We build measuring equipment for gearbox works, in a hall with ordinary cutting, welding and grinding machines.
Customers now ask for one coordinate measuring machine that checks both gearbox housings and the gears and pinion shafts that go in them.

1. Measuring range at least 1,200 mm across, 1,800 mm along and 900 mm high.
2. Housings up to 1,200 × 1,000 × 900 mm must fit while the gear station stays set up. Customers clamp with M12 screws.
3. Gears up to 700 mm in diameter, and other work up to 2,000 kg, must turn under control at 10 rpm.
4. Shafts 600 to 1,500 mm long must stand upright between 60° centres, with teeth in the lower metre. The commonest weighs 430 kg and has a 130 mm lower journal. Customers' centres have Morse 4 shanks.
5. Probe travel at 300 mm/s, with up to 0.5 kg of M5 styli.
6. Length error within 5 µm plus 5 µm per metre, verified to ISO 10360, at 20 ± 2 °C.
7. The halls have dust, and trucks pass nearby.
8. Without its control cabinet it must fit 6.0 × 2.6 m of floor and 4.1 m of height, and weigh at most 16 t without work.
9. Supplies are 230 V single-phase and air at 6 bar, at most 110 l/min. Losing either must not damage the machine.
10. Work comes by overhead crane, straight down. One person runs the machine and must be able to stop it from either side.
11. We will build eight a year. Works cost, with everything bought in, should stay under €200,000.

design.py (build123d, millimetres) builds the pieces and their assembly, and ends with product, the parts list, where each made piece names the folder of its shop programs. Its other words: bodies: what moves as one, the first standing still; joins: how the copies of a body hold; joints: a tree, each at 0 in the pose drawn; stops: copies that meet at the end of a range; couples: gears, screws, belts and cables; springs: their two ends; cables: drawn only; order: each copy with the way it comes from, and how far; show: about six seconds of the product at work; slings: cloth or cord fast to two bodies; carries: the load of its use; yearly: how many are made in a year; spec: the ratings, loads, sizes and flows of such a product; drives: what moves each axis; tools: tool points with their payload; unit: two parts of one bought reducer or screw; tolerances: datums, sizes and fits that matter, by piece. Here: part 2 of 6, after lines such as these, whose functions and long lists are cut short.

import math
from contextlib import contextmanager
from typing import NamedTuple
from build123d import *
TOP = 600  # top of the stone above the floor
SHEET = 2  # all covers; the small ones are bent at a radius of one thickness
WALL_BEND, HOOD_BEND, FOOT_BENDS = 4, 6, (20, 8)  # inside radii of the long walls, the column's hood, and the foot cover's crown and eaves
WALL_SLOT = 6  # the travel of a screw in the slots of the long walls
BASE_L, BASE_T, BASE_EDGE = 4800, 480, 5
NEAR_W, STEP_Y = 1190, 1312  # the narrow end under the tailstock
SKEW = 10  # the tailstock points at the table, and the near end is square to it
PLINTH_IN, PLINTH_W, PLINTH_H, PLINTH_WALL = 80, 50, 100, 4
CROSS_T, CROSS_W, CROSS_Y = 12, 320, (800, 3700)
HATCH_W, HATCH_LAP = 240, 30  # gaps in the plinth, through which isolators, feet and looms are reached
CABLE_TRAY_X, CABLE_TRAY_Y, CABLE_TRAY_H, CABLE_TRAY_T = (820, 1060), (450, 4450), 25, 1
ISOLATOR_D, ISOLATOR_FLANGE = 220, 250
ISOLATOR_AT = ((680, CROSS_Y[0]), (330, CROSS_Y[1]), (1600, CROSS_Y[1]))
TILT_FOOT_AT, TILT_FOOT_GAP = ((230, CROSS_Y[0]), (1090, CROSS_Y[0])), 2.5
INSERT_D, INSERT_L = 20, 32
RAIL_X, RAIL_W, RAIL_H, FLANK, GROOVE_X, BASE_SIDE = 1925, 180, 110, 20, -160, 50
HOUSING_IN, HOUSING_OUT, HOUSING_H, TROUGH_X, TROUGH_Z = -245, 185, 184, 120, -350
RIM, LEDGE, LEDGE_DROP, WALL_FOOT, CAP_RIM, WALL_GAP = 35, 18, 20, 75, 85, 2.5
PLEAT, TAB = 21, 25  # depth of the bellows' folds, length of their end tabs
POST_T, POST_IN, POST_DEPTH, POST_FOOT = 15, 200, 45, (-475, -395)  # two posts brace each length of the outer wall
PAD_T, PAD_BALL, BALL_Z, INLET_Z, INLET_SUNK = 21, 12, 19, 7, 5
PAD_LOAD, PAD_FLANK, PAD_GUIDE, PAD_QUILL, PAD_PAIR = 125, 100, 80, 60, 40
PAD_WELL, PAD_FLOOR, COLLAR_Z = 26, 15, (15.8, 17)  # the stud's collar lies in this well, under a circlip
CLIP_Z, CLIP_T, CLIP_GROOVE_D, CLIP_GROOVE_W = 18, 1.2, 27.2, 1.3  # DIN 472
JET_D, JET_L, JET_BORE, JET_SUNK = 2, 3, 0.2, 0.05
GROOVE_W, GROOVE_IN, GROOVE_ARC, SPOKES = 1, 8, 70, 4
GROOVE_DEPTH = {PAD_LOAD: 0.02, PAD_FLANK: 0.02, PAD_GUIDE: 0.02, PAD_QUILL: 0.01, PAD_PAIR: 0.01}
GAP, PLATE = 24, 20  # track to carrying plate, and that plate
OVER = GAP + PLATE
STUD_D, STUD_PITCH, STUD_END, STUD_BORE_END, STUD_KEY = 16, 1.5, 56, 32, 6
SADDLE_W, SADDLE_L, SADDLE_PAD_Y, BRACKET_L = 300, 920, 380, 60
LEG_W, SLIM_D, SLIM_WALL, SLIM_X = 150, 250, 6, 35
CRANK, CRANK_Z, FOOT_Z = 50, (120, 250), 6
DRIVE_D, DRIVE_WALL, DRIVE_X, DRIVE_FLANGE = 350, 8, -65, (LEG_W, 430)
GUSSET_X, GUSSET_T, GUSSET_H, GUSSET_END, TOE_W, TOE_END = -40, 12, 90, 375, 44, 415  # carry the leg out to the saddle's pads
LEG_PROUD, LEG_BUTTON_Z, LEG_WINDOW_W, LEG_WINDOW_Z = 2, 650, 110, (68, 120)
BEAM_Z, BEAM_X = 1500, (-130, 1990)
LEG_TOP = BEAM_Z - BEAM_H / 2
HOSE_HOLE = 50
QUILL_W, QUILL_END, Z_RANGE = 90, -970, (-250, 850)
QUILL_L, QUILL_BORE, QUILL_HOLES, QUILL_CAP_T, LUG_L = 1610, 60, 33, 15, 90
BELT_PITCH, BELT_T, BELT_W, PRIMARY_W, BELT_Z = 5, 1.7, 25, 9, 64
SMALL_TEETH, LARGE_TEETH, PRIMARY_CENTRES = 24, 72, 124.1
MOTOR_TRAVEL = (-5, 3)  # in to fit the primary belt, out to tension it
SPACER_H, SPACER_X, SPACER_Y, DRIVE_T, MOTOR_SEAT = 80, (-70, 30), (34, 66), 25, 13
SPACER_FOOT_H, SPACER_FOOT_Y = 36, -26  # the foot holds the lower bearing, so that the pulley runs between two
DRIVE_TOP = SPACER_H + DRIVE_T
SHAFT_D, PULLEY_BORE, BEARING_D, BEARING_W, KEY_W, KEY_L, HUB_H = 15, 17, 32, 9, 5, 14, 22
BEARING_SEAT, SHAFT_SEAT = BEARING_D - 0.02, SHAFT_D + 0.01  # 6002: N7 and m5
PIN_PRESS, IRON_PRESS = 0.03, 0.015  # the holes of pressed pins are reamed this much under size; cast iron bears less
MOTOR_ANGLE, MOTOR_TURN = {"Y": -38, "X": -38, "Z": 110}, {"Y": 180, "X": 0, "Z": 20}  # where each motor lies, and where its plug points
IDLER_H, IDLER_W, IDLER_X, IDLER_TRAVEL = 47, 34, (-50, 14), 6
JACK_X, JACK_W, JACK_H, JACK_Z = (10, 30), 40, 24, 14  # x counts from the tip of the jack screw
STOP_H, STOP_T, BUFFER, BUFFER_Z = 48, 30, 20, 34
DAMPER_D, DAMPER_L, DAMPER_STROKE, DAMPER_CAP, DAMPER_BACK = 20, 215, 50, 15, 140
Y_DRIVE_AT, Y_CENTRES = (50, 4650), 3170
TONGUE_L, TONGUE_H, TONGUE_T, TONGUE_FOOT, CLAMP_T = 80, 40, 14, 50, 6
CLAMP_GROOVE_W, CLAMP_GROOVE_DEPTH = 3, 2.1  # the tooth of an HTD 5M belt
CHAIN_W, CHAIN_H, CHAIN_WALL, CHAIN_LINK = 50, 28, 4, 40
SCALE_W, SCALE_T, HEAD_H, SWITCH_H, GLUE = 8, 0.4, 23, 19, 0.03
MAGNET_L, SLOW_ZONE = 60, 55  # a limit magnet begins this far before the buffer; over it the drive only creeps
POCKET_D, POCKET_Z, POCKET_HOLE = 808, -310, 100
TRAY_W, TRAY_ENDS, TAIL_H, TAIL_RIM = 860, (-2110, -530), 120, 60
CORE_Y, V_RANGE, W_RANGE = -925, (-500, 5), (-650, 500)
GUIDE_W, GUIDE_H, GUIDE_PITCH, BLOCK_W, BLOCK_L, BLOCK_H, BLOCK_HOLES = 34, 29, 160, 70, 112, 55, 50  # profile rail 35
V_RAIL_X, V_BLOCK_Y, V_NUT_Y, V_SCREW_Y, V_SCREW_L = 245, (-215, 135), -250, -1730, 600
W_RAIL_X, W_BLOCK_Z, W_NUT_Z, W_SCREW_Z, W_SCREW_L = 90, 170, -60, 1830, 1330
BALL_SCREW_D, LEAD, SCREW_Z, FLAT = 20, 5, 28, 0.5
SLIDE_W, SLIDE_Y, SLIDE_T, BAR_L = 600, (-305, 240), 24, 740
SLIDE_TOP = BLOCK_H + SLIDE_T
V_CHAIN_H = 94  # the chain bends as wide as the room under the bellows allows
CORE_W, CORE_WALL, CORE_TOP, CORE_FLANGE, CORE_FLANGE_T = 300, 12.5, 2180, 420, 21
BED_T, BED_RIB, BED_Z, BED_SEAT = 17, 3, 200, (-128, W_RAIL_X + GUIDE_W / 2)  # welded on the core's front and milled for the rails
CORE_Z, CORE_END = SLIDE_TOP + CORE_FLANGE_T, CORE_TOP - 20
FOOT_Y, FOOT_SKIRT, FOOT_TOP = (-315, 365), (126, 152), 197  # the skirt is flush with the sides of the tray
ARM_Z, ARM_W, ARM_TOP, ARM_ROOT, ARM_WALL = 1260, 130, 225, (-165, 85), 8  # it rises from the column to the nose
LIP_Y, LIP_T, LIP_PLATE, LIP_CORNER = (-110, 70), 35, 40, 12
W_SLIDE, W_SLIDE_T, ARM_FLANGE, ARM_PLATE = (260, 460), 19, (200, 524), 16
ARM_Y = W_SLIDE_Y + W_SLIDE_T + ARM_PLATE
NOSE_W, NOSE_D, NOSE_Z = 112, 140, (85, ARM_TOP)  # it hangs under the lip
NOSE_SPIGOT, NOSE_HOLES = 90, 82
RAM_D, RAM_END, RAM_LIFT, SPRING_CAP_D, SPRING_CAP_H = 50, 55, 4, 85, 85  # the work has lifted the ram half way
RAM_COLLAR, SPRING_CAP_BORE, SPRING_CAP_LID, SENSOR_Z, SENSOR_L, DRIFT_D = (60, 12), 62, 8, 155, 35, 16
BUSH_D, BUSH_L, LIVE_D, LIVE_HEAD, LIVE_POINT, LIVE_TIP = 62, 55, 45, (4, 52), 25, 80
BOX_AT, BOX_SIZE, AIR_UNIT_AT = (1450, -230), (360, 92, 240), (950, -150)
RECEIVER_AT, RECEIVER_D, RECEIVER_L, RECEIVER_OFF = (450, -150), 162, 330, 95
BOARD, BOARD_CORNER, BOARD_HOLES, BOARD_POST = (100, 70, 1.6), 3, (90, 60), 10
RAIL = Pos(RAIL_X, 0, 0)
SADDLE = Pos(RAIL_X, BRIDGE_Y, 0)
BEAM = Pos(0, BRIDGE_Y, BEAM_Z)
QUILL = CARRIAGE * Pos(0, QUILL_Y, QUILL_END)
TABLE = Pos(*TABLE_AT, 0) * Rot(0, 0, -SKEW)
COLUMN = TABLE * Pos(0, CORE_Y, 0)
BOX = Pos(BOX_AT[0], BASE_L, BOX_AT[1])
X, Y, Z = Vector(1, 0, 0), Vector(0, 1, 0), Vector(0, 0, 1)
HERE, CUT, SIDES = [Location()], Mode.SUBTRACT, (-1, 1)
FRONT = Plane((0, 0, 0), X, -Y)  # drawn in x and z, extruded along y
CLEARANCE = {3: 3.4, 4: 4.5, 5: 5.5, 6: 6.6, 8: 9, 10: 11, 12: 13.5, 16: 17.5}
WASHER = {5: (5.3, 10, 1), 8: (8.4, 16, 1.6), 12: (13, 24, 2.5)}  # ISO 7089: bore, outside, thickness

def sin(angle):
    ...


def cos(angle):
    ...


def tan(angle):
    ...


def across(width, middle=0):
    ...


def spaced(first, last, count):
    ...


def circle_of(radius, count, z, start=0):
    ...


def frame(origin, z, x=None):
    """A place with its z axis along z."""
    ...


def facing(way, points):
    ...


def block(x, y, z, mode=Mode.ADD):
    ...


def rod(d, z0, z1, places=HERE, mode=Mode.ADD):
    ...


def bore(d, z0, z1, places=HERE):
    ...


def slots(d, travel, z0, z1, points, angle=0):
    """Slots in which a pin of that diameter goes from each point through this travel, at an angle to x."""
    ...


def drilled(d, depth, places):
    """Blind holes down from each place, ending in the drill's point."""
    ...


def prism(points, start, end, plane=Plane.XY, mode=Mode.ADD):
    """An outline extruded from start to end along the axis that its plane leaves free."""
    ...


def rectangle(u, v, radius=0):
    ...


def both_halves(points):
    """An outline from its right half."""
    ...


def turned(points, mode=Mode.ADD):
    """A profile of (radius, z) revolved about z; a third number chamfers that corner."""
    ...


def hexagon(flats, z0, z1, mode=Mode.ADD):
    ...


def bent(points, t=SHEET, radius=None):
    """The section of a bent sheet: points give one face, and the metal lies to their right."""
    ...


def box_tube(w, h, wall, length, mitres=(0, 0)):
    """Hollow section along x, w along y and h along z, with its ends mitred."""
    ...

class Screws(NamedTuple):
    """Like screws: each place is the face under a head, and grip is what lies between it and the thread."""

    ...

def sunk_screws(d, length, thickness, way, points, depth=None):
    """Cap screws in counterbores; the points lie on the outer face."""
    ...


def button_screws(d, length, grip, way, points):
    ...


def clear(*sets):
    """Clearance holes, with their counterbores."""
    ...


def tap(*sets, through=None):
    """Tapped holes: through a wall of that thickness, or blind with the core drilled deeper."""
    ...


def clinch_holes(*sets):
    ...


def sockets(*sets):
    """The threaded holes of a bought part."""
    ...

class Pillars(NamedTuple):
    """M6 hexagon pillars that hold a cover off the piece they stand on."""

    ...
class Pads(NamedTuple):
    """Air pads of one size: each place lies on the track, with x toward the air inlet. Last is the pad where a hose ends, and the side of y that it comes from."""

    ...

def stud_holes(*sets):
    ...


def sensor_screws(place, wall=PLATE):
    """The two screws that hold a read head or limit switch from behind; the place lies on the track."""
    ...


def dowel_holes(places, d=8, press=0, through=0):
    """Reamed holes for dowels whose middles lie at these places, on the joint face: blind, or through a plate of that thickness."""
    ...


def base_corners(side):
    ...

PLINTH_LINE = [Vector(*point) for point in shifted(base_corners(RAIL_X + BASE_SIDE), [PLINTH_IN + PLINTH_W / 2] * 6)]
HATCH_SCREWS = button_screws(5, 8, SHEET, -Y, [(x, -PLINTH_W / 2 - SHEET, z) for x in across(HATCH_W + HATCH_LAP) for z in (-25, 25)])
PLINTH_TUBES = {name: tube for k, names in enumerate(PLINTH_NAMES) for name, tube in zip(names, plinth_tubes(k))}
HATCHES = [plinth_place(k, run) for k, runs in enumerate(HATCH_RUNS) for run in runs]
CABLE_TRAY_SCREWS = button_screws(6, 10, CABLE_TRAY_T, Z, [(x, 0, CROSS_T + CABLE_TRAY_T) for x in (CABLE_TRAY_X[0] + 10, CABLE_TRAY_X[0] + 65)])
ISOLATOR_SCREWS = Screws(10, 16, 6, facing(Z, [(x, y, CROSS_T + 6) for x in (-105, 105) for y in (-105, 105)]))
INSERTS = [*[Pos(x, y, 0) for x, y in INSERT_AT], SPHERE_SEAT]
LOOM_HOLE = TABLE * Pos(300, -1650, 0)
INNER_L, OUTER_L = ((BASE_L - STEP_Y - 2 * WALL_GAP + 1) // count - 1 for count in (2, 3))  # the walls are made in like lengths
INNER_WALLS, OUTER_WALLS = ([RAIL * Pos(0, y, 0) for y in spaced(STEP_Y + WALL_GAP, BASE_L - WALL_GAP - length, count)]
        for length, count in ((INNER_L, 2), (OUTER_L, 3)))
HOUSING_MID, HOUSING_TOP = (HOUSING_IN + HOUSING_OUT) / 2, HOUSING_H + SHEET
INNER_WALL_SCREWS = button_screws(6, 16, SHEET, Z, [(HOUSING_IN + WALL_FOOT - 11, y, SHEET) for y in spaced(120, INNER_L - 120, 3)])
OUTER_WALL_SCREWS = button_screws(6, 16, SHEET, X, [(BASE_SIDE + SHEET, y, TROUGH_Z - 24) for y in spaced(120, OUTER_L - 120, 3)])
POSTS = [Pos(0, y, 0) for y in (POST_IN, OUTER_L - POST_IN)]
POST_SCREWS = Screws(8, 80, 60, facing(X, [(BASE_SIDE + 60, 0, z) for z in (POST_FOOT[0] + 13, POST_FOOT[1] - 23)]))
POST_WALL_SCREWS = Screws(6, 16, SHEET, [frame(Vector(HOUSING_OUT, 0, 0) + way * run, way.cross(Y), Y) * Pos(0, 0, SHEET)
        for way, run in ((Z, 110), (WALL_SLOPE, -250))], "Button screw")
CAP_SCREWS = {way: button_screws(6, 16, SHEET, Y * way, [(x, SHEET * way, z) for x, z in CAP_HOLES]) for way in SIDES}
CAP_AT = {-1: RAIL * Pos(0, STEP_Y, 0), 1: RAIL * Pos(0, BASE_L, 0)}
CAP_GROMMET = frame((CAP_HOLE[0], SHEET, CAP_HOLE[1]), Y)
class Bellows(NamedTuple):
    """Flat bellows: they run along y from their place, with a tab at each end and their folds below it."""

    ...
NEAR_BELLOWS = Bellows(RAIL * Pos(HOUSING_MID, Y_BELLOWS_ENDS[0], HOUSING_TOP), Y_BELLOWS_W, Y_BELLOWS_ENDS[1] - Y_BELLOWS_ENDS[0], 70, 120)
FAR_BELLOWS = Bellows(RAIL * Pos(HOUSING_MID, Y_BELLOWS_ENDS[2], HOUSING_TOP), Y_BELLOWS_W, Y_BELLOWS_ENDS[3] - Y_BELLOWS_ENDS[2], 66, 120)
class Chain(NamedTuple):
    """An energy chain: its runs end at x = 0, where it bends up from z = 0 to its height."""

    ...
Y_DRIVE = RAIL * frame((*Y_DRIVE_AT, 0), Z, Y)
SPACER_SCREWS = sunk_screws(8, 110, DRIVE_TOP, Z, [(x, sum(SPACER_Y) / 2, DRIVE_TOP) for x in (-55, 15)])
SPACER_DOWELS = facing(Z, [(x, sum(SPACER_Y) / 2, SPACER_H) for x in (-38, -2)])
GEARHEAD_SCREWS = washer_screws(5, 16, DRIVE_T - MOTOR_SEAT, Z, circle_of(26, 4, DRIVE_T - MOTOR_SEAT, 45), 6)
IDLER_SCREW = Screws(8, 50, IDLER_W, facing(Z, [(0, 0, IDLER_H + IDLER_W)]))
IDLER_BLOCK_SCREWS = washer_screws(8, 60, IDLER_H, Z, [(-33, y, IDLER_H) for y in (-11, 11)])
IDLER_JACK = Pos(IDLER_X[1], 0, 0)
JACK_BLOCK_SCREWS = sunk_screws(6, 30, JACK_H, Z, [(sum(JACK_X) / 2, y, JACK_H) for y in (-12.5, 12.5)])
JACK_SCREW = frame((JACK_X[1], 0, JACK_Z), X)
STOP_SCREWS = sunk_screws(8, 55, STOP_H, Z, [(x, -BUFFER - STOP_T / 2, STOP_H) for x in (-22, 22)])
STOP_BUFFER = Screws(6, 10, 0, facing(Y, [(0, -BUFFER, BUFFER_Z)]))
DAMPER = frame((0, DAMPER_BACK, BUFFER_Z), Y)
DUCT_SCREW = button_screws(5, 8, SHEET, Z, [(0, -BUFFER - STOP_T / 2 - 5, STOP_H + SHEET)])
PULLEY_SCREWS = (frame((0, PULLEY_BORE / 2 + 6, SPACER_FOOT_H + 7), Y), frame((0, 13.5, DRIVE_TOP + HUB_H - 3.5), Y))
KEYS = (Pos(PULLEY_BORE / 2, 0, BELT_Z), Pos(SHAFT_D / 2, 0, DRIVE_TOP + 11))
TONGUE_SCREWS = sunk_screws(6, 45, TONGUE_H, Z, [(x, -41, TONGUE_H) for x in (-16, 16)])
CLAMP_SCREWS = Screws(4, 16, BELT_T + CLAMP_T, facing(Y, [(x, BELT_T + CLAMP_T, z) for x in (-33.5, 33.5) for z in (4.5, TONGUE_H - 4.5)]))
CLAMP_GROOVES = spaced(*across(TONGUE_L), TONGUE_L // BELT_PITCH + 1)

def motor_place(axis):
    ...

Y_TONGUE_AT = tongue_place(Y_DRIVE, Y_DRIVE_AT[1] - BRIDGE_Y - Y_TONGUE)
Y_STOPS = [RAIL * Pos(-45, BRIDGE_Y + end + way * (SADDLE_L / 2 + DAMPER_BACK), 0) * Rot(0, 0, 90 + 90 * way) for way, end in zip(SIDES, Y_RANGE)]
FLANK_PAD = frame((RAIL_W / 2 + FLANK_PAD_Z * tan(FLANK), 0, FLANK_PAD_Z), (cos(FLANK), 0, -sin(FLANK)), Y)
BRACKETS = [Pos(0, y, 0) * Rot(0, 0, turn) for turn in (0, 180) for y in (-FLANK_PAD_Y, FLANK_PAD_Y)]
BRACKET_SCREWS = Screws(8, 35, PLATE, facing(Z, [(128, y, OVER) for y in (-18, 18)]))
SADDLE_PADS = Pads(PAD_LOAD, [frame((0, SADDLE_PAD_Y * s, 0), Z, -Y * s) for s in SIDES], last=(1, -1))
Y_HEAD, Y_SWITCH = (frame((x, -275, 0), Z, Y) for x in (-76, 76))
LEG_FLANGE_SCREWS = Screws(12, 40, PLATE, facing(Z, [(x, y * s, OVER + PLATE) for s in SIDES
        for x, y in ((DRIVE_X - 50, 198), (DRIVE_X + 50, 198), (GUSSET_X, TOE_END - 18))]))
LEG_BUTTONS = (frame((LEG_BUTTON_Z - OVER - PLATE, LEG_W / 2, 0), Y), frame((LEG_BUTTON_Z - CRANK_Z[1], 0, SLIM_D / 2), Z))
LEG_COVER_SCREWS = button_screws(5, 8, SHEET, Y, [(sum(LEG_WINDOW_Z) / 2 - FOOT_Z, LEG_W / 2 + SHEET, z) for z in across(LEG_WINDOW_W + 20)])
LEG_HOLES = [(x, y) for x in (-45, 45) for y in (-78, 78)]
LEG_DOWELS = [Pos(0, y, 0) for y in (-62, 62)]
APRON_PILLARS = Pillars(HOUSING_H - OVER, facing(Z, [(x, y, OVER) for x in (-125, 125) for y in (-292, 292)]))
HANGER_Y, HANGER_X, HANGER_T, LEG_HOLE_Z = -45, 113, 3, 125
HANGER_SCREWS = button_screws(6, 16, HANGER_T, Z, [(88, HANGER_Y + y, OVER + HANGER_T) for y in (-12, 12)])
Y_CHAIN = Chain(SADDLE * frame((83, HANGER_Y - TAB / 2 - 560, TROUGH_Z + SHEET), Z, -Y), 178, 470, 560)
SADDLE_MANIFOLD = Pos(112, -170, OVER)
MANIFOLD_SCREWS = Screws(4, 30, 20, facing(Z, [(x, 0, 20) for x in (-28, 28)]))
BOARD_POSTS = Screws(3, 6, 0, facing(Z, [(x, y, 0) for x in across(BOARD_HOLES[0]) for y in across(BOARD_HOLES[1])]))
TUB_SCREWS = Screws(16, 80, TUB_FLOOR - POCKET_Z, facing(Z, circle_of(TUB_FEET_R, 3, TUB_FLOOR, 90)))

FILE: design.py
# Tailstock
TRAY_MID, TRAY_L = sum(TRAY_ENDS) / 2, TRAY_ENDS[1] - TRAY_ENDS[0]
TRAY_SIDES = {s: TABLE * Pos(0, TRAY_MID, 0) * Rot(0, 0, 90 + 90 * s) for s in SIDES}
TRAY_END_AT = [TABLE * Pos(0, TRAY_ENDS[0], 0), TABLE * Pos(0, TRAY_ENDS[1], 0) * Rot(0, 0, 180)]
TRAY_SIDE_SCREWS = button_screws(6, 16, SHEET, Z, [(WALL_FOOT - 11 - TRAY_W / 2, y, SHEET) for y in spaced(-660, 660, 4)])
TRAY_END_SCREWS = button_screws(6, 16, SHEET, Z, [(x, TAIL_RIM + 13, SHEET) for x in (-300, 0, 300)])
STOP_BUTTON = frame((-TRAY_W / 2, 490, 62), -X)
TRAY_GROMMET, WORK_THERMOMETER = frame((-TRAY_W / 2, 330, 40), -X), frame((-TRAY_W / 2, -300, 40), -X)
V_BELLOWS_W = TRAY_W - 2 * RIM - 4
V_BELLOWS_ENDS = (TRAY_ENDS[0] + TAIL_RIM - TAB, CORE_Y + SLIDE_Y[0] + TAB, CORE_Y + SLIDE_Y[1] - TAB, TRAY_ENDS[1] - TAIL_RIM + TAB)
REAR_BELLOWS = Bellows(TABLE * Pos(0, V_BELLOWS_ENDS[0], TAIL_H), V_BELLOWS_W, V_BELLOWS_ENDS[1] - V_BELLOWS_ENDS[0], 40, 200)
FRONT_BELLOWS = Bellows(TABLE * Pos(0, V_BELLOWS_ENDS[2], TAIL_H), V_BELLOWS_W, V_BELLOWS_ENDS[3] - V_BELLOWS_ENDS[2], 16, 200)
W_BELLOWS_Z = (FOOT_TOP + 8, ARM_Z - ARM_FLANGE[1] / 2 + TAB, ARM_Z + ARM_FLANGE[1] / 2 - TAB, CORE_TOP - 8)
LOWER_BELLOWS = Bellows(COLUMN * frame((0, ARM_Y, W_BELLOWS_Z[0]), Y, -X), ARM_FLANGE[0], W_BELLOWS_Z[1] - W_BELLOWS_Z[0], 36, 75, 6)
UPPER_BELLOWS = Bellows(COLUMN * frame((0, ARM_Y, W_BELLOWS_Z[2]), Y, -X), ARM_FLANGE[0], W_BELLOWS_Z[3] - W_BELLOWS_Z[2], 36, 75, 6)
BELLOWS_PILLARS = Pillars(90, facing(Y, [(x, CORE_W / 2, z) for x in (-75, 75) for z in (W_BELLOWS_Z[0] + TAB / 2, W_BELLOWS_Z[3] - TAB / 2)]))
V_RAIL_Y = (CORE_Y + V_BLOCK_Y[0] - BLOCK_L / 2 + V_RANGE[0], CORE_Y + V_BLOCK_Y[1] + BLOCK_L / 2 + V_RANGE[1])
W_RAIL_Z = (ARM_Z - W_BLOCK_Z - BLOCK_L / 2 + W_RANGE[0], ARM_Z + W_BLOCK_Z + BLOCK_L / 2 + W_RANGE[1])
V_RAIL_L, W_RAIL_L = V_RAIL_Y[1] - V_RAIL_Y[0], W_RAIL_Z[1] - W_RAIL_Z[0]
V_RAILS = [TABLE * Pos(V_RAIL_X * s, V_RAIL_Y[0], 0) for s in SIDES]
W_RAILS = [COLUMN * frame((W_RAIL_X * s, CORE_W / 2, W_RAIL_Z[0]), Y, -X) for s in SIDES]
V_STOPS = [V_RAILS[0], V_RAILS[0] * Pos(0, V_RAIL_L, 0) * Rot(0, 0, 180)]
W_STOPS = [W_RAILS[0], W_RAILS[0] * Pos(0, W_RAIL_L, 0) * Rot(0, 0, 180)]
V_BLOCKS = [Pos(V_RAIL_X * s, y, 0) for s in SIDES for y in V_BLOCK_Y]
W_BLOCKS = [frame((W_RAIL_X * s, CORE_W / 2, z), Y, -X) for s in SIDES for z in (-W_BLOCK_Z, W_BLOCK_Z)]
BLOCK_CORNERS = [(x, y) for x in across(BLOCK_HOLES) for y in across(BLOCK_HOLES)]
V_BLOCK_SCREWS = Screws(8, 35, SLIDE_T, facing(Z, [(x, y, SLIDE_TOP) for x, y in BLOCK_CORNERS]))
W_BLOCK_SCREWS = sunk_screws(8, 20, W_SLIDE_T, Z, [(x, y, BLOCK_H + W_SLIDE_T) for x, y in BLOCK_CORNERS])


def guide_screws(length):
    count = int((length - 40) // GUIDE_PITCH) + 1
    return sunk_screws(8, 30, GUIDE_H, Z, [(0, y, GUIDE_H) for y in spaced(*across((count - 1) * GUIDE_PITCH, length / 2), count)])


# Ball screw drives: x runs from the fixed bearing along the screw, z off the face that carries it
V_SCREW = TABLE * frame((0, V_SCREW_Y, 0), Z, Y)
W_SCREW = COLUMN * frame((0, CORE_W / 2, W_SCREW_Z), Y, -Z)
V_NUT = V_SCREW * Pos(CORE_Y + V_NUT_Y - V_SCREW_Y, 0, 0)
W_NUT = W_SCREW * Pos(W_SCREW_Z - ARM_Z - W_NUT_Z, 0, 0)
SCREW_AXIS = frame((0, 0, SCREW_Z), X, Y)
SUPPORT_L, MOUNT_X, NUT_L = 27, (-102, -88), 40
COUPLING_SCREWS = [frame((0, d / 2 - FLAT + 6, z), Y) for d, z in ((10, -72), (12, -49))]
SUPPORT_SCREWS = Screws(6, 50, 38, facing(Z, [(SUPPORT_L / 2, y, 38) for y in (-27, 27)]))
MOUNT_SCREWS = sunk_screws(6, 55, 50, Z, [(sum(MOUNT_X) / 2, y, 50) for y in (-30, 30)])
SMALL_GEARHEAD_SCREWS = Screws(4, 20, MOUNT_X[1] - MOUNT_X[0], [SCREW_AXIS * Pos(*point) for point in circle_of(17, 4, MOUNT_X[1], 45)])
NUT_SCREWS = Screws(6, 20, 10, facing(-X, [(-NUT_L / 2 - 10, 23.5 * cos(a), SCREW_Z + 23.5 * sin(a)) for a in (30, 150, 210, 330)]))
NUT_CORNERS = [(x, y) for x in (-10, 10) for y in (-35, 35)]
V_NUT_SCREWS = Screws(8, 40, SLIDE_T, facing(Z, [(x, y, SLIDE_TOP) for x, y in NUT_CORNERS]))
W_NUT_SCREWS = sunk_screws(8, 25, W_SLIDE_T, Z, [(x, y, BLOCK_H + W_SLIDE_T) for x, y in NUT_CORNERS])


def screw_drive_screws(length):
    return [SUPPORT_SCREWS.at(Pos(-SUPPORT_L, 0, 0), Pos(length, 0, 0)), MOUNT_SCREWS]


CORE_SCREWS = Screws(16, 45, CORE_FLANGE_T, facing(Z, [(x, y, CORE_Z) for x in (-180, 180) for y in (-180, 180)]))
# The upper centre is clocked from the table: four screws set the column upright, to be shimmed there, and two jacks push it across
TILT_SCREWS = facing(Z, [(x, y, SLIDE_TOP) for x in (-180, 180) for y in (-145, 145)])
CORE_JACKS = [Rot(0, 0, turn) * Pos(CORE_FLANGE / 2, 0, SLIDE_TOP) for turn in (0, 180)]
BED_CLAMPS = [(x, CORE_W / 2 + BED_RIB, z) for x in across(CORE_W - 20) for z in spaced(BED_Z + 90, CORE_TOP - 90, 4)]  # hold it on the mill
BARS = [Pos(0, y, SLIDE_TOP) for y in (SLIDE_Y[0] + TAB / 2, SLIDE_Y[1] - TAB / 2)]
BAR_H, BAR_STEP = TAIL_H - SLIDE_TOP, V_CHAIN_H - SLIDE_TOP
BAR_SCREWS = sunk_screws(6, 45, BAR_H, Z, [(x, 0, BAR_H) for x in (-280, 280)])
V_CHAIN = Chain(COLUMN * frame((328, SLIDE_Y[0] + TAB + 30, 0), Z, Y), V_CHAIN_H, 300, 30)
V_CHAIN_FIXED = button_screws(5, 16, 6, Z, [Vector(point) + Z * 6 for point in V_CHAIN.tab(False)])
V_CHAIN_MOVING = sunk_screws(5, 25, BAR_H - BAR_STEP, Z, [Vector(point) + Z * (BAR_H - BAR_STEP) for point in V_CHAIN.tab(True)])
FOOT_PILLARS = Pillars(FOOT_TOP - SHEET - CORE_Z, facing(Z, [(x, y, CORE_Z) for x in (-184, 184) for y in (-100, 100)]))
HOOD_PILLARS = {s: Pillars(55, facing(X * s, [(CORE_W / 2 * s, y, z) for y in (-80, 80) for z in (350, 2000)])) for s in SIDES}
ARM_SCREWS = Screws(10, 35, ARM_PLATE, facing(Y, [(x, ARM_Y, z) for x in (-85, 85) for z in (-218, -100, 100, 218)]))
ARM_DOWELS = facing(Y, [(85 * s, ARM_Y - ARM_PLATE, 160 * s) for s in SIDES])
BUSHES = [Pos(0, 0, z) for z in (NOSE_Z[0], NOSE_Z[1] - BUSH_L)]
NOSE_SCREWS = sunk_screws(8, 40, LIP_T, Z, [(x, y, ARM_TOP) for x in across(NOSE_HOLES) for y in across(NOSE_HOLES)])
SPRING_CAP_SCREWS = Screws(6, 100, SPRING_CAP_H, facing(Z, circle_of(37, 4, ARM_TOP + SPRING_CAP_H)))
SENSOR, SENSOR_WALL = frame((0, -RAM_D / 2 - 1, SENSOR_Z), -Y), (NOSE_W - RAM_D) / 2 - 1
ARM_LEAD, CORE_LEAD_Z = (45, 60), (2125, 1300)

# Terminal box, air unit and what lies on the stone
BOX_PILLARS = Pillars(BOX_SIZE[1] - SHEET, facing(Y, [(x, SHEET, z) for x in (-160, 160) for z in (-100, 100)]))
BOX_BOARD = frame((-60, SHEET, 40), Y, X)
STANDOFF_D = 4.2
BOX_SOCKETS = facing(-Z, [(x, 48, -BOX_SIZE[2] / 2) for x in (-70, 70)])
BOX_GROMMETS = [frame((BOX_SIZE[0] / 2 * s, 48, -50), X * s) for s in SIDES]
SOCKET_SCREWS = Screws(4, 10, 4, facing(Z, [(x, y, 4) for x in (-51.5, 51.5) for y in (-16, 16)]))
AIR_UNIT = frame((AIR_UNIT_AT[0], BASE_L, AIR_UNIT_AT[1]), Y, -X)
AIR_UNIT_SCREWS = Screws(6, 16, 4, facing(Z, [(x, 45, 4) for x in (-58, 58)]))
RECEIVER = frame((RECEIVER_AT[0], BASE_L, RECEIVER_AT[1]), Y, -X)
RECEIVER_SCREWS = Screws(6, 16, 4, facing(Z, [(x, y, 4) for x in (-80, 80) for y in (-95, 95)]))
JOYSTICK, HAND_CONTROL = Pos(1520, 1450, 0), TABLE * Pos(445, -2185, 0)
THERMOMETERS = {"frame": RAIL * frame((BASE_SIDE, 4600, -200), X, Y), "bridge": BEAM * frame((BEAM_X[1], 70, 0), X, Z),
        "quill": QUILL * frame((0, QUILL_W / 2, QUILL_L - 30), Y, X) * Pos(20, 0, 0)}

# ================================================================ base
def base_screws():
    table = [TUB_SCREWS.at(TABLE), TRAY_SIDE_SCREWS.at(*TRAY_SIDES.values()), TRAY_END_SCREWS.at(*TRAY_END_AT), guide_screws(V_RAIL_L).at(*V_RAILS)]
    table += [V_CHAIN_FIXED.at(V_CHAIN.place), *[s.at(V_SCREW) for s in screw_drive_screws(V_SCREW_L)], STOP_SCREWS.at(*V_STOPS, *Y_STOPS)]
    guide = [INNER_WALL_SCREWS.at(*INNER_WALLS), OUTER_WALL_SCREWS.at(*OUTER_WALLS), *[CAP_SCREWS[s].at(CAP_AT[s]) for s in SIDES],
            *belt_drive_screws(Y_DRIVE, Y_CENTRES), POST_SCREWS.at(*POSTS).at(*OUTER_WALLS)]
    return [*table, *guide, BOX_PILLARS.studs.at(BOX), AIR_UNIT_SCREWS.at(AIR_UNIT), RECEIVER_SCREWS.at(RECEIVER)]


def belt_drive_screws(drive, centres):
    idler = drive * Pos(-centres, 0, 0)
    return [SPACER_SCREWS.at(drive), IDLER_BLOCK_SCREWS.at(idler), JACK_BLOCK_SCREWS.at(idler * IDLER_JACK)]


def make_base():
    neck = RAIL_W / 2 - RAIL_H * tan(FLANK)
    with BuildPart() as part:
        prism(base_corners(RAIL_X + RAIL_W / 2), -BASE_T, 0)
        chamfer([edge for edge in part.edges().group_by(Axis.Z)[-1] if edge.bounding_box().max.X < RAIL_X], BASE_EDGE)
        groove = [(GROOVE_X, 0), (-RAIL_W / 2, 0), (-neck, -RAIL_H), (GROOVE_X, -RAIL_H)]
        side = [(RAIL_W / 2, 0), (neck, -RAIL_H), (neck, -BASE_T), (RAIL_W / 2 + 1, -BASE_T), (RAIL_W / 2 + 1, 0)]
        for cut in (groove, side):  # the dovetail
            prism([(RAIL_X + x, z) for x, z in cut], STEP_Y, BASE_L, FRONT, CUT)
        bore(POCKET_D, POCKET_Z, 0, [TABLE])
        bore(POCKET_HOLE, -BASE_T, POCKET_Z, [TABLE])
        bore(HOSE_HOLE, -BASE_T, 0, [LOOM_HOLE])
        bore(INSERT_D + 0.1, -INSERT_L, 0, INSERTS)
        sockets(*base_screws())
    return part.part


def make_insert():
    with BuildPart() as part:  # glued into the stone; the grooves key the resin
        r = INSERT_D / 2
        turned([(6, 0), (r, 0, 0.5), (r, -INSERT_L, 0.5), (6, -INSERT_L)])
        for z in (-12, -22):
            turned(rectangle((r - 1, r), across(3, z)), CUT)
    return part.part


def make_plinth_tube(name):
    place, length, mitres = PLINTH_TUBES[name]
    screws = HATCH_SCREWS.at(*HATCHES).inside(place)
    own = [each for each in screws.places if abs(each.position.Y) < PLINTH_W and 0 < each.position.X < length]
    with BuildPart() as part:
        add(box_tube(PLINTH_W, PLINTH_H, PLINTH_WALL, length, mitres))
        if own:
            tap(screws._replace(places=own), through=PLINTH_WALL)
    return part.part


def make_plinth_hatch():
    with BuildPart() as part:
        prism(rectangle(across(HATCH_W + 2 * HATCH_LAP), across(PLINTH_H - 4), 3), -PLINTH_W / 2 - SHEET, -PLINTH_W / 2, FRONT)
        clear(HATCH_SCREWS)
    return part.part


def make_cable_tray():
    (x0, x1), top = CABLE_TRAY_X, CROSS_T + CABLE_TRAY_H
    with BuildPart() as part:
        prism(bent([(x1, top), (x1, CROSS_T), (x0, CROSS_T), (x0, top)], CABLE_TRAY_T), *CABLE_TRAY_Y, FRONT)
        clear(CABLE_TRAY_SCREWS.at(*[Pos(0, y, 0) for y in CROSS_Y]))
    return part.part


def make_cross_plate(k):
    side = PLINTH_LINE[1 + 2 * k] - X * (PLINTH_W / 2 / cos(SKEW * (1 - k)))
    right = [(side.X + (CROSS_Y[k] + y - side.Y) * tan(SKEW * (1 - k)), y) for y in across(CROSS_W)]
    with BuildPart() as part:  # carries the isolators
        prism([(PLINTH_IN + PLINTH_W, -CROSS_W / 2), *right, (PLINTH_IN + PLINTH_W, CROSS_W / 2)], 0, CROSS_T)
        tap(ISOLATOR_SCREWS.at(*[Pos(x, 0, 0) for x, y in ISOLATOR_AT if y == CROSS_Y[k]]), CABLE_TRAY_SCREWS, through=CROSS_T)
        if not k:
            bore(20, 0, CROSS_T, [Pos(x, 0, 0) for x, y in TILT_FOOT_AT])
    return part.part


def make_isolator():
    r, top = ISOLATOR_D / 2, TOP - BASE_T
    with BuildPart() as part:
        prism(rectangle(across(ISOLATOR_FLANGE), across(ISOLATOR_FLANGE), 15), CROSS_T, CROSS_T + 6)
        turned([(0, CROSS_T + 6), (r, CROSS_T + 6), (r, top - 26, 14), (r - 35, top - 26), (r - 35, top), (0, top)])
        bore(10, r - 55, r - 35, [Rot(0, 0, 45 * k) * frame((0, 0, top - 17), X) for k in range(8)])  # a tommy bar turns the levelling head
        clear(ISOLATOR_SCREWS)
    return part.part


def make_tilt_foot():
    top = TOP - BASE_T - TILT_FOOT_GAP
    with BuildPart() as part:  # set just clear of the stone
        turned([(0, 1), (10, 1, 1.5), (10, 50), (8, 50), (8, 56), (12, 56, 1), (12, top - 15), (20, top - 15, 1), (20, top, 1), (0, top)])
        bore(8.5, -15, 15, [frame((0, 0, 80), X)])
    return part.part


def make_sphere_stand():
    with BuildPart() as part:  # parked beyond the probe's reach; to qualify a stylus it is screwed into an insert of the grid
        turned([(0, -18), (6, -18, 1), (6, -4), (4.7, -4), (4.7, 0), (42, 0, 1), (42, 62), (20, 108), (18, 108), (18, 185, 2), (0, 185)])
        tap(Screws(8, 10, 0, [Pos(0, 0, 185)]))
    return part.part


def make_reference_sphere():
    with BuildPart() as part:
        turned([(0, -10), (4, -10), (4, 0), (8, 0), (8, 5), (4, 14), (4, 26), (0, 26)])
        with Locations((0, 0, 34)):
            Sphere(12.5)
    return part.part


# ================================================================ Y housing
def ledge_wall(x, height):
    """A wall that stands on a foot and carries bellows on a ledge behind its rim."""
    ledge = height - LEDGE_DROP
    return bent([(x + WALL_FOOT, 0), (x, 0), (x, height), (x + RIM, height), (x + RIM, ledge), (x + RIM + LEDGE, ledge)], radius=WALL_BEND)


def wall_holes(screws):
    """A long wall is located by its second screw; the others go through slots along it."""
    clear(screws)
    for place in (screws.places[0], *screws.places[2:]):
        with BuildSketch(Plane(place.position, Y, Plane(place).z_dir)) as slot:
            SlotCenterToCenter(WALL_SLOT, CLEARANCE[screws.d])
        extrude(slot.sketch, -SHEET, mode=CUT)


def make_inner_wall():
    with BuildPart() as part:
        prism(ledge_wall(HOUSING_IN, HOUSING_H), 0, INNER_L, FRONT)
        wall_holes(INNER_WALL_SCREWS)
    return part.part


def make_outer_wall():
    rim, ledge = HOUSING_OUT - RIM, HOUSING_H - LEDGE_DROP
    path = [(rim - LEDGE, ledge), (rim, ledge), (rim, HOUSING_H), (HOUSING_OUT, HOUSING_H), (HOUSING_OUT, 0), (TROUGH_X, TROUGH_Z),
            (BASE_SIDE + SHEET, TROUGH_Z), (BASE_SIDE + SHEET, TROUGH_Z - 40)]
    with BuildPart() as part:
        prism(bent(path, radius=WALL_BEND), 0, OUTER_L, FRONT)
        wall_holes(OUTER_WALL_SCREWS)
        clear(POST_WALL_SCREWS.at(*POSTS), Y_CHAIN.screws(False, SHEET).at(OUTER_WALLS[1].inverse() * Y_CHAIN.place))
    return part.part


def make_wall_post():
    top, seat = HOUSING_H - 34, BASE_SIDE + POST_SCREWS.grip
    inner = [(HOUSING_OUT, top), (HOUSING_OUT, 0), (TROUGH_X, TROUGH_Z), (BASE_SIDE + 10, TROUGH_Z), (BASE_SIDE + 10, POST_FOOT[1]), (BASE_SIDE, POST_FOOT[1])]
    outer = [(seat, POST_FOOT[1] - 10, 5), (TROUGH_X + POST_DEPTH, TROUGH_Z - 20, 20), (HOUSING_OUT + POST_DEPTH, 0, 200), (HOUSING_OUT + 25, top, 8)]
    with BuildPart() as part:
        prism([*inner, (BASE_SIDE, POST_FOOT[0]), (seat, POST_FOOT[0]), *outer], *across(POST_T), FRONT)
        clear(POST_SCREWS)
        tap(POST_WALL_SCREWS)
    return part.part


def make_housing_cap(way):
    section = [(SHEET, TROUGH_Z), (SHEET, HOUSING_TOP), (-CAP_RIM, HOUSING_TOP)]
    bellows = FAR_BELLOWS.screws(True) if way > 0 else NEAR_BELLOWS.screws(False)
    with BuildPart() as part:
        prism(bent([(y * way, z) for y, z in section][::-way]), HOUSING_IN, HOUSING_OUT, Plane.YZ)
        prism([(HOUSING_OUT, 0), (TROUGH_X, TROUGH_Z), (HOUSING_OUT, TROUGH_Z)], -SHEET, SHEET, FRONT, CUT)
        clear(CAP_SCREWS[way])
        clinch_holes(bellows.inside(CAP_AT[way]))
        if way > 0:  # the loom comes in here
            bore(HOSE_HOLE, -SHEET, 0, [CAP_GROMMET])
    return part.part


def make_flat_bellows(bellows):
    start, step = TAB + 1, (bellows.length - 2 * TAB - 2) / bellows.folds / 2
    skin = 0.5 * math.hypot(PLEAT, step) / step
    top = [(start + k * step, SHEET if k % 2 == 0 else skin - PLEAT) for k in range(2 * bellows.folds + 1)]
    under = [(start, 0), *[(y, z - skin) for y, z in top[1:-1]], (bellows.length - start, 0)]
    with BuildPart() as part:
        prism([(0, 0), (0, SHEET), *top, (bellows.length, SHEET), (bellows.length, 0), *under[::-1]], *across(bellows.width), Plane.YZ)
        clear(*[bellows.screws(end).inside(bellows.place) for end in (False, True)])
    return part.part


def make_chain(chain, moving, tapped=True):
    """One half of an energy chain; the halves meet on the inner face of the fixed run."""
    r, run = chain.height / 2, chain.moving if moving else chain.fixed
    level = (chain.height - CHAIN_H, chain.height) if moving else (0, CHAIN_H)
    tab = (chain.height - 6, chain.height) if moving else (0, 6)
    with BuildPart() as part:
        for wall, mode in ((0, Mode.ADD), (CHAIN_WALL, CUT)):
            with BuildSketch(Plane((0, wall - CHAIN_W / 2, r), X, -Y)) as bend:
                Circle(r - wall)
                Circle(r - CHAIN_H + wall, mode=CUT)
                split(bisect_by=Plane.YZ)
            extrude(bend.sketch, CHAIN_W - 2 * wall, dir=Y, mode=mode)
            block((-run, 0), across(CHAIN_W - 2 * wall), (level[0] + wall, level[1] - wall), mode)
        block((0, r), across(CHAIN_W), (0, CHAIN_H + 0.2) if moving else (CHAIN_H, chain.height), CUT)
        if windows := [(-CHAIN_LINK * (k + 0.6), 0, sum(level) / 2) for k in range(int(run // CHAIN_LINK))]:
            with Locations(*windows):
                Box(CHAIN_LINK * 0.6, CHAIN_W - 2 * CHAIN_WALL, CHAIN_H, mode=CUT)
        block((-run - TAB, -run), across(CHAIN_W), tab)
        bore(5 if tapped else CLEARANCE[5], -6, 6, [Pos(*point) for point in chain.tab(moving)])
    return part.part


# ================================================================ air bearings
def make_pad(d):
    r, groove = d / 2, d / 2 - GROOVE_IN
    inlet = [frame((r - INLET_SUNK, 0, INLET_Z), X)]
    with BuildPart() as part:  # its lapped face is drawn without the hollow
        turned([(0, 0), (r, 0, 0.5), (r, PAD_T, 0.5), (PAD_WELL / 2, PAD_T, 0.3), (PAD_WELL / 2, PAD_FLOOR), (0, PAD_FLOOR)])
        bore(CLIP_GROOVE_D, CLIP_Z, CLIP_Z + CLIP_GROOVE_W)
        with Locations((0, 0, BALL_Z)):
            Sphere(PAD_BALL / 2, mode=CUT)
        bore(10, 0, INLET_SUNK, inlet)  # the fitting's gasket seals on this spot face
        bore(5, -6, 0, inlet)
        drilled(4.2, r - INLET_SUNK + 1, inlet)
        bore(JET_D, 0, INLET_Z)
        with BuildSketch() as grooves:  # each spoke feeds an arc of its own, so that the film rights a tilted pad
            for turn in spaced(0, 360, SPOKES + 1)[:-1]:
                SlotArc(CenterArc((0, 0), groove, turn - GROOVE_ARC / 2, GROOVE_ARC, mode=Mode.PRIVATE), GROOVE_W)
            with PolarLocations(groove / 2, SPOKES):
                Rectangle(groove, GROOVE_W)
        extrude(grooves.sketch, GROOVE_DEPTH[d], mode=CUT)
    return part.part


def make_jet():
    with BuildPart() as part:
        turned([(JET_BORE / 2, 0), (JET_D / 2 + 0.01, 0), (JET_D / 2 + 0.01, JET_L, 0.2), (0.5, JET_L), (0.5, 0.5), (JET_BORE / 2, 0.5)])
    return part.part


def stud_body(inner):
    """The collar that the circlip keeps in the pad, the thread, and the socket for a key."""
    r, collar = STUD_D / 2, PAD_WELL / 2 - 0.5
    turned([*inner, (collar, COLLAR_Z[0]), (collar, COLLAR_Z[1]), (r, COLLAR_Z[1]), (r, STUD_END, 1), (0, STUD_END)])
    drilled(STUD_KEY + 0.1, STUD_KEY + 3, [Pos(0, 0, STUD_END)])
    hexagon(STUD_KEY, STUD_END - STUD_KEY, STUD_END, CUT)


def make_ball_stud():
    with BuildPart() as part:
        stud_body([(0, COLLAR_Z[0])])
        with Locations((0, 0, BALL_Z)):
            Sphere(PAD_BALL / 2)
    return part.part


def make_preload_screw():
    r = PAD_BALL / 2 + 0.05
    with BuildPart() as part:
        stud_body([(0, STUD_BORE_END), (r, STUD_BORE_END), (r, COLLAR_Z[0])])
    return part.part

def make_circlip():
    r = CLIP_GROOVE_D / 2
    with BuildPart() as part:
        turned(rectangle((r - 2.8, r), (0, CLIP_T)))
        rod(4.2, 0, CLIP_T, [Pos(r - 2.6, y, 0) for y in (-4, 4)])
        rod(CLIP_GROOVE_D, 0, CLIP_T, mode=Mode.INTERSECT)
        block((0, r), across(4), (0, CLIP_T), CUT)
        bore(2, 0, CLIP_T, [Pos(r - 2.6, y, 0) for y in (-4, 4)])
    return part.part


def make_disc_springs():
    hole = 3.1
    with BuildPart() as part:
        turned(rectangle((hole, PAD_BALL / 2), (BALL_Z + math.sqrt((PAD_BALL / 2) ** 2 - hole**2), STUD_BORE_END)))
    return part.part


def make_ball():
    with BuildPart() as part:
        Sphere(PAD_BALL / 2)
    return part.part


def make_fitting(through):
    with BuildPart() as part:
        turned([(0, -4), (2.5, -4), (2.5, 0), (4.5, 0), (4.5, 10), (0, 10)])
        rod(9, -11, 11 if through else 5, [frame((0, 0, 11), X)])
        bore(4.2, -11, 11 if through else 2, [frame((0, 0, 11), X)])
        bore(2, -4, 11)
    return part.part


def make_manifold(through):
    with BuildPart() as part:
        block(across(68), across(20), (0, 20))
        rod(10, 20, 26, [Pos(x, 0, 0) for x in (-15, 0, 15)])
        bore(4.2, 10, 26, [Pos(x, 0, 0) for x in (-15, 0, 15)])
        bore(8.2, -10, 10 if through else 5, [frame((0, 0, 10), Y)])
        bore(4, -18, 18, [frame((0, 0, 10), X)])
        clear(MANIFOLD_SCREWS)
    return part.part


def make_regulator():
    with BuildPart() as part:
        block(across(68), across(36), (0, 20))
        turned([(0, 20), (17, 20), (17, 48), (9, 54), (9, 60), (14, 60), (14, 72, 2), (0, 72)])
        bore(4.2, -18, 18, [frame((0, 0, 10), Y)])
        clear(MANIFOLD_SCREWS)
    return part.part


# ================================================================ scales and sensors
def make_scale(length):
    with BuildPart() as part:
        block((0, length), across(SCALE_W), (0, SCALE_T))
    return part.part


def make_sensor(height):
    """A read head or limit switch, drawn from the track."""
    with BuildPart() as part:
        block(across(44), across(18), (GAP - height, GAP))
        rod(7, 0, 6, [frame((22, 0, GAP - 9), X)])
        bore(4, GAP - 12, GAP, [Pos(x, 0, 0) for x in (-14, 14)])
    return part.part


def make_magnet():
    with BuildPart() as part:
        block(across(MAGNET_L), across(12), (0, 3))
    return part.part


def make_thermometer():
    with BuildPart() as part:
        block(across(30), across(20), (0, 6))
    return part.part


def make_signal_board():
    with BuildPart() as part:
        prism(rectangle(across(BOARD[0]), across(BOARD[1]), BOARD_CORNER), 0, BOARD[2])
        bore(3.2, 0, BOARD[2], BOARD_POSTS.places)
    return part.part


# ================================================================ belt drives
def motor_slots(axis):
    """The slots in which the motor slides, as diameter, lower and upper height, and places. Gear head 60: pilot 40, four M5 on 52."""
    motor = motor_place(axis)
    face, middle, screws = motor.position.Z, [motor.position], [place.position for place in GEARHEAD_SCREWS.at(motor).places]
    return {"body": (61, SPACER_H, face, middle), "pilot": (40.1, face, face + 3.2, middle), "shaft": (19, face, DRIVE_TOP, middle),
            "screws": (CLEARANCE[5], face, DRIVE_TOP, screws), "washers": (WASHER[5][1] + 1, DRIVE_TOP - GEARHEAD_SCREWS.sunk, DRIVE_TOP, screws)}


def make_drive_plate(axis):
    (x, y, _), (x0, x1), y1 = motor_place(axis).position, SPACER_X, SPACER_Y[1]
    if axis == "Z":
        r = BEARING_D / 2 + 5  # the belt clamp stays clear of this corner while the upper buffer gives
        rim = [(x + 38, y + 38, 30), (x - 38, y + 38, 30), (x - 38, 30, 20), (-r, 10, 12), (-r, -r, r), (x1, -r, 25), (x1, y1 + 10, 30)]
    else:
        rim = [(x0, y1, 8), (x1, y1, 8), (x + 38, y + 18, 30), (x + 38, y - 37, 30), (x - 22, y - 37, 30), (x0, 20, 30)]
    with BuildPart() as part:
        prism(rim, SPACER_H, DRIVE_TOP)
        bore(BEARING_D - 4, SPACER_H, DRIVE_TOP)
        bore(BEARING_SEAT, SPACER_H, SPACER_H + BEARING_W)
        for d, z0, z1, points in motor_slots(axis).values():
            slots(d, MOTOR_TRAVEL, z0, z1, points, MOTOR_ANGLE[axis])
        clear(SPACER_SCREWS)
        dowel_holes(SPACER_DOWELS, through=DRIVE_T)  # reamed through into the spacer, with a mandrel in both bearing seats
    return part.part


def make_drive_spacer():
    (y0, y1), foot = SPACER_Y, SPACER_FOOT_H
    with BuildPart() as part:
        prism([(SPACER_FOOT_Y, 0), (y1, 0), (y1, SPACER_H), (y0, SPACER_H), (y0, foot), (SPACER_FOOT_Y, foot)], *SPACER_X, Plane.YZ)
        bore(BEARING_D - 4, foot - BEARING_W - 2, foot)
        bore(BEARING_SEAT, foot - BEARING_W, foot)
        clear(SPACER_SCREWS)
        dowel_holes(SPACER_DOWELS, press=PIN_PRESS)
    return part.part


def make_pulley_shaft():
    seat, middle, end, upper = SHAFT_SEAT / 2, PULLEY_BORE / 2 - 0.01, SHAFT_D / 2 - 0.01, SPACER_H + BEARING_W
    low, top = SPACER_FOOT_H - BEARING_W, DRIVE_TOP + HUB_H
    seats = [(seat, low, 0.5), (seat, SPACER_FOOT_H), (middle, SPACER_FOOT_H), (middle, SPACER_H), (seat, SPACER_H), (seat, upper)]
    with BuildPart() as part:
        turned([(0, low), *seats, (end, upper + 1), (end, top, 0.5), (0, top)])
        for place in KEYS:  # DIN 6885
            add(place * make_key(), mode=CUT)
    return part.part


def make_key():
    with BuildPart() as part:
        with BuildSketch(Plane((-3, 0, 0), Z, X)):
            SlotOverall(KEY_L, KEY_W)
        extrude(amount=KEY_W)
    return part.part


def make_bearing_ring(outer):
    with BuildPart() as part:
        turned(rectangle((10.25, BEARING_D / 2) if outer else (SHAFT_D / 2, 10.2), (0, BEARING_W)))
    return part.part


def toothed_rim(teeth, middle, width, flange):
    r, (z0, z1) = teeth * BELT_PITCH / math.tau - 0.57, across(width, middle)
    with BuildSketch(Plane.XY.offset(z0)) as rim:
        Circle(r)
        with PolarLocations(r - 0.6, teeth):
            Circle(1.55, mode=CUT)
    extrude(rim.sketch, width)
    if flange:
        rod(2 * r + 5.5, z0 - flange, z0)
        rod(2 * r + 5.5, z1, z1 + flange)


def hub_bore(d, z0, z1, screw):
    bore(d, z0, z1)
    block((0, d / 2 + 2.3), across(KEY_W), (z0, z1), CUT)
    bore(4, -8, 2, [screw])


def make_belt_pulley():
    with BuildPart() as part:
        toothed_rim(SMALL_TEETH, BELT_Z, BELT_W + 2, 1.5)
        rod(30, SPACER_FOOT_H + 2, BELT_Z)
        rod(20, SPACER_FOOT_H, SPACER_H)
        hub_bore(PULLEY_BORE, SPACER_FOOT_H, SPACER_H, PULLEY_SCREWS[0])
    return part.part


def make_primary_pulley(teeth, d):
    with BuildPart() as part:  # only the small one has flanges, so that the belt slips on over the large one
        toothed_rim(teeth, DRIVE_TOP + 8, PRIMARY_W + 2, 1.5 * (teeth == SMALL_TEETH))
        rod(30, DRIVE_TOP + 8, DRIVE_TOP + HUB_H)
        if teeth == LARGE_TEETH:
            rod(20, SPACER_H + BEARING_W, DRIVE_TOP + 8)
        hub_bore(d, SPACER_H, DRIVE_TOP + HUB_H, PULLEY_SCREWS[1])
    return part.part


def make_belt(r0, r1, centres, width):
    """A closed belt round wheels at the origin and along x; its teeth lie in the wheels' grooves."""
    lean = (r0 - r1) / centres
    with BuildPart() as part:
        with BuildSketch(Plane.XY.offset(-width / 2)):
            for more, mode in ((BELT_T, Mode.ADD), (0, CUT)):
                ends = [Vector(x + (r + more) * lean, (r + more) * math.sqrt(1 - lean**2)) for x, r in ((0, r0), (centres, r1))]
                (a, b), (c, d) = ends, [Vector(end.X, -end.Y) for end in ends]
                with BuildLine():
                    Line(b, a)
                    ThreePointArc(a, (-r0 - more, 0), c)
                    Line(c, d)
                    ThreePointArc(d, (centres + r1 + more, 0), b)
                make_face(mode=mode)
        extrude(amount=width)
    return part.part


def make_gear_motor(length):
    with BuildPart() as part:
        rod(60, -47, 0)
        rod(40, 0, 3)
        prism(rectangle(across(60), across(60), 6), -47 - length, -47)
        block((30, 44), across(22), (-45 - length, -20 - length))
        bore(17.1, -20, 3)
        bore(5, -12, 0, [Pos(*point) for point in circle_of(26, 4, 0, 45)])
    return part.part


def make_gear_motor_shaft():
    with BuildPart() as part:
        turned([(0, -20), (8.5, -20), (8.5, DRIVE_T - MOTOR_SEAT + 1), (7, DRIVE_T - MOTOR_SEAT + 1), (7, 34, 0.5), (0, 34)])
        block((4, 9), across(KEY_W), (15, 31))
    return part.part


def make_idler_block():
    with BuildPart() as part:  # the jack screw pushes it along its slots, to 500 N in each run of the belt
        prism(rectangle(IDLER_X, across(44), 4), 0, IDLER_H)
        slots(CLEARANCE[8], across(2 * IDLER_TRAVEL), 0, IDLER_H, [place.position for place in IDLER_BLOCK_SCREWS.places])
        tap(IDLER_SCREW)
    return part.part


def make_jack_block():
    with BuildPart() as part:
        block(JACK_X, across(JACK_W), (0, JACK_H))
        clear(JACK_BLOCK_SCREWS)
        bore(6, -JACK_X[1], 0, [JACK_SCREW])
    return part.part


def make_idler_hub():
    low, high = IDLER_H, IDLER_H + IDLER_W
    with BuildPart() as part:
        turned([(4.1, low), (9, low), (9, low + 1.9), (7, low + 1.9), (7, high - 1.9), (9, high - 1.9), (9, high), (4.1, high)])
    return part.part


def make_idler():
    with BuildPart() as part:
        toothed_rim(SMALL_TEETH, BELT_Z, BELT_W + 2, 1.5)
        bore(14.1, IDLER_H, IDLER_H + IDLER_W)
    return part.part


def make_belt_clamp():
    with BuildPart() as part:  # its grooves take the teeth of both ends of the belt
        prism(rectangle(across(TONGUE_L), (0, TONGUE_H), 2), BELT_T, BELT_T + CLAMP_T, FRONT)
        clear(CLAMP_SCREWS)
        with BuildSketch():
            with Locations(*[(x, BELT_T) for x in CLAMP_GROOVES]):
                SlotOverall(2 * CLAMP_GROOVE_DEPTH, CLAMP_GROOVE_W, rotation=90)
        extrude(amount=TONGUE_H, mode=CUT)
    return part.part


def make_tongue():
    x, foot = TONGUE_L / 2, TONGUE_FOOT / 2
    with BuildPart() as part:  # both ends of the belt are clamped to it: stiff along the travel, while the belt gives across it
        prism(both_halves([(x, 0), (x, -TONGUE_T, 2), (foot, -TONGUE_T, 8.5), (foot, -TONGUE_FOOT, 2)]), 0, TONGUE_H)
        clear(TONGUE_SCREWS)
        tap(CLAMP_SCREWS)
    return part.part


def make_spring(spring):
    with BuildPart() as part:
        turned(rectangle((spring["outer"] / 2 - spring["wire"], spring["outer"] / 2), (0, spring["fitted_length"])))
    return part.part


def make_stop_block():
    with BuildPart() as part:
        block(across(70), (-BUFFER - STOP_T, -BUFFER), (0, STOP_H))
        clear(STOP_SCREWS)
        tap(STOP_BUFFER, DUCT_SCREW._replace(length=7))
    return part.part


def make_damper_block():
    with BuildPart() as part:
        block(across(70), (-BUFFER - STOP_T, -BUFFER), (0, STOP_H))
        clear(STOP_SCREWS)
        bore(DAMPER_D, -DAMPER_L, 0, [DAMPER])
    return part.part


def make_damper():
    r, body = DAMPER_D / 2, -DAMPER_CAP - DAMPER_STROKE
    with BuildPart() as part:  # its stroke begins where the travel ends; drawn in one piece
        turned([(0, -DAMPER_L), (r, -DAMPER_L, 1), (r, body, 1), (3, body), (3, -DAMPER_CAP), (r - 1, -DAMPER_CAP), (r - 1, 0, 2), (0, 0)])
    return part.part


def make_buffer():
    with BuildPart() as part:
        turned([(0, -10), (3, -10), (3, 0), (BUFFER / 2, 0), (BUFFER / 2, BUFFER, 2), (0, BUFFER)])
    return part.part


# ================================================================ bridge
def make_saddle():
    (x0, x1), (y0, y1), notch = across(SADDLE_W), across(SADDLE_L), HANGER_X - HANGER_T - 3
    with BuildPart() as part:  # stress-relieved; both faces are ground flat and parallel to 0.01
        prism([(x0, y0, 10), (x1, y0, 10), (x1, -120, 5), (notch, -120, 10), (notch, 50, 10), (x1, 50, 5), (x1, y1, 10), (x0, y1, 10)], GAP, OVER)
        clear(BRACKET_SCREWS.at(*BRACKETS), sensor_screws(Y_HEAD), sensor_screws(Y_SWITCH))
        tap(LEG_FLANGE_SCREWS, APRON_PILLARS.studs, HANGER_SCREWS, MANIFOLD_SCREWS.at(SADDLE_MANIFOLD),
                TONGUE_SCREWS.at(SADDLE.inverse() * Y_TONGUE_AT), through=PLATE)
        stud_holes(SADDLE_PADS)
    return part.part


def make_pad_bracket():
    def flank(off, along):
        point = (FLANK_PAD * Pos(0, along, off)).position
        return point.X, point.Z

    with BuildPart() as part:  # holds a pad square to the dovetail's flank
        prism([(106, GAP), (SADDLE_W / 2, GAP), flank(OVER, 50), flank(OVER, -26), flank(GAP, -26), (*flank(GAP, 66), 10.5), (106, flank(GAP, 66)[1] + 12)],
                *across(BRACKET_L), FRONT)
        tap(BRACKET_SCREWS)
        stud_holes(Pads(PAD_FLANK, [FLANK_PAD]))
    return part.part


def make_leg_flange():
    (x0, x1), (t0, t1), y = across(DRIVE_FLANGE[0], DRIVE_X), across(TOE_W, GUSSET_X), DRIVE_FLANGE[1] / 2
    half = [(x1, y, 8), (t1, y, 8), (t1, TOE_END, 8), (t0, TOE_END, 8), (t0, y, 8), (x0, y, 8)]
    with BuildPart() as part:
        prism([*half, *[(u, -v, radius) for u, v, radius in reversed(half)]], OVER, OVER + PLATE)
        clear(LEG_FLANGE_SCREWS)
    return part.part


def make_leg_gusset():
    with BuildPart() as part:
        prism([(DRIVE_D / 2, 0), (GUSSET_END, 0), (GUSSET_END, 15), (DRIVE_D / 2 + 15, GUSSET_H), (DRIVE_D / 2, GUSSET_H)], *across(GUSSET_T), Plane.YZ)
    return part.part


def make_drive_leg():
    with BuildPart() as part:
        add(box_tube(LEG_W, DRIVE_D, DRIVE_WALL, LEG_TOP - LEG_PROUD - OVER - PLATE))
        bore(22, -DRIVE_WALL, 0, LEG_BUTTONS[:1])
        bore(HOSE_HOLE, 0, LEG_W, [frame((LEG_HOLE_Z - OVER - PLATE, 0, 0), Y)])
    return part.part


CRANK_ANGLE = math.degrees(math.atan2(CRANK, CRANK_Z[1] - CRANK_Z[0]))


def make_slim_leg():
    with BuildPart() as part:
        add(box_tube(LEG_W, SLIM_D, SLIM_WALL, LEG_TOP - LEG_PROUD - CRANK_Z[1], (CRANK_ANGLE / 2, 0)))
        bore(22, -SLIM_WALL, 0, LEG_BUTTONS[1:])
    return part.part


def make_leg_crank():
    return box_tube(LEG_W, SLIM_D, SLIM_WALL, math.hypot(CRANK, CRANK_Z[1] - CRANK_Z[0]), (-CRANK_ANGLE / 2, -CRANK_ANGLE / 2))


def leg_window(more=0):
    return rectangle((LEG_WINDOW_Z[0] - FOOT_Z - more, LEG_WINDOW_Z[1] - FOOT_Z + more), across(LEG_WINDOW_W + 8 * more), 8)


def make_leg_foot():
    with BuildPart() as part:
        add(box_tube(LEG_W, SLIM_D, SLIM_WALL, CRANK_Z[0] - FOOT_Z, (0, CRANK_ANGLE / 2)))
        prism(leg_window(), 0, LEG_W / 2, FRONT, CUT)  # the stud that levels the beam is set through it
        tap(LEG_COVER_SCREWS, through=SLIM_WALL)
    return part.part


def make_leg_cover():
    with BuildPart() as part:
        prism(leg_window(5), LEG_W / 2, LEG_W / 2 + SHEET, FRONT)
        clear(LEG_COVER_SCREWS)
    return part.part


def make_leg_plate(depth, wall):
    with BuildPart() as part:  # welded into the tube's end
        prism(rectangle(across(LEG_W - 2 * wall), across(depth - 2 * wall), wall), 0, PLATE)
        bore(12, 0, PLATE, [Pos(x, y, 0) for x, y in LEG_HOLES])
        bore(HOSE_HOLE, 0, PLATE)
        bore(20, 0, PLATE, [Pos(0, 92, 0)])
        dowel_holes([place * Pos(0, 0, PLATE) for place in LEG_DOWELS], 12, press=PIN_PRESS, through=PLATE)
    return part.part
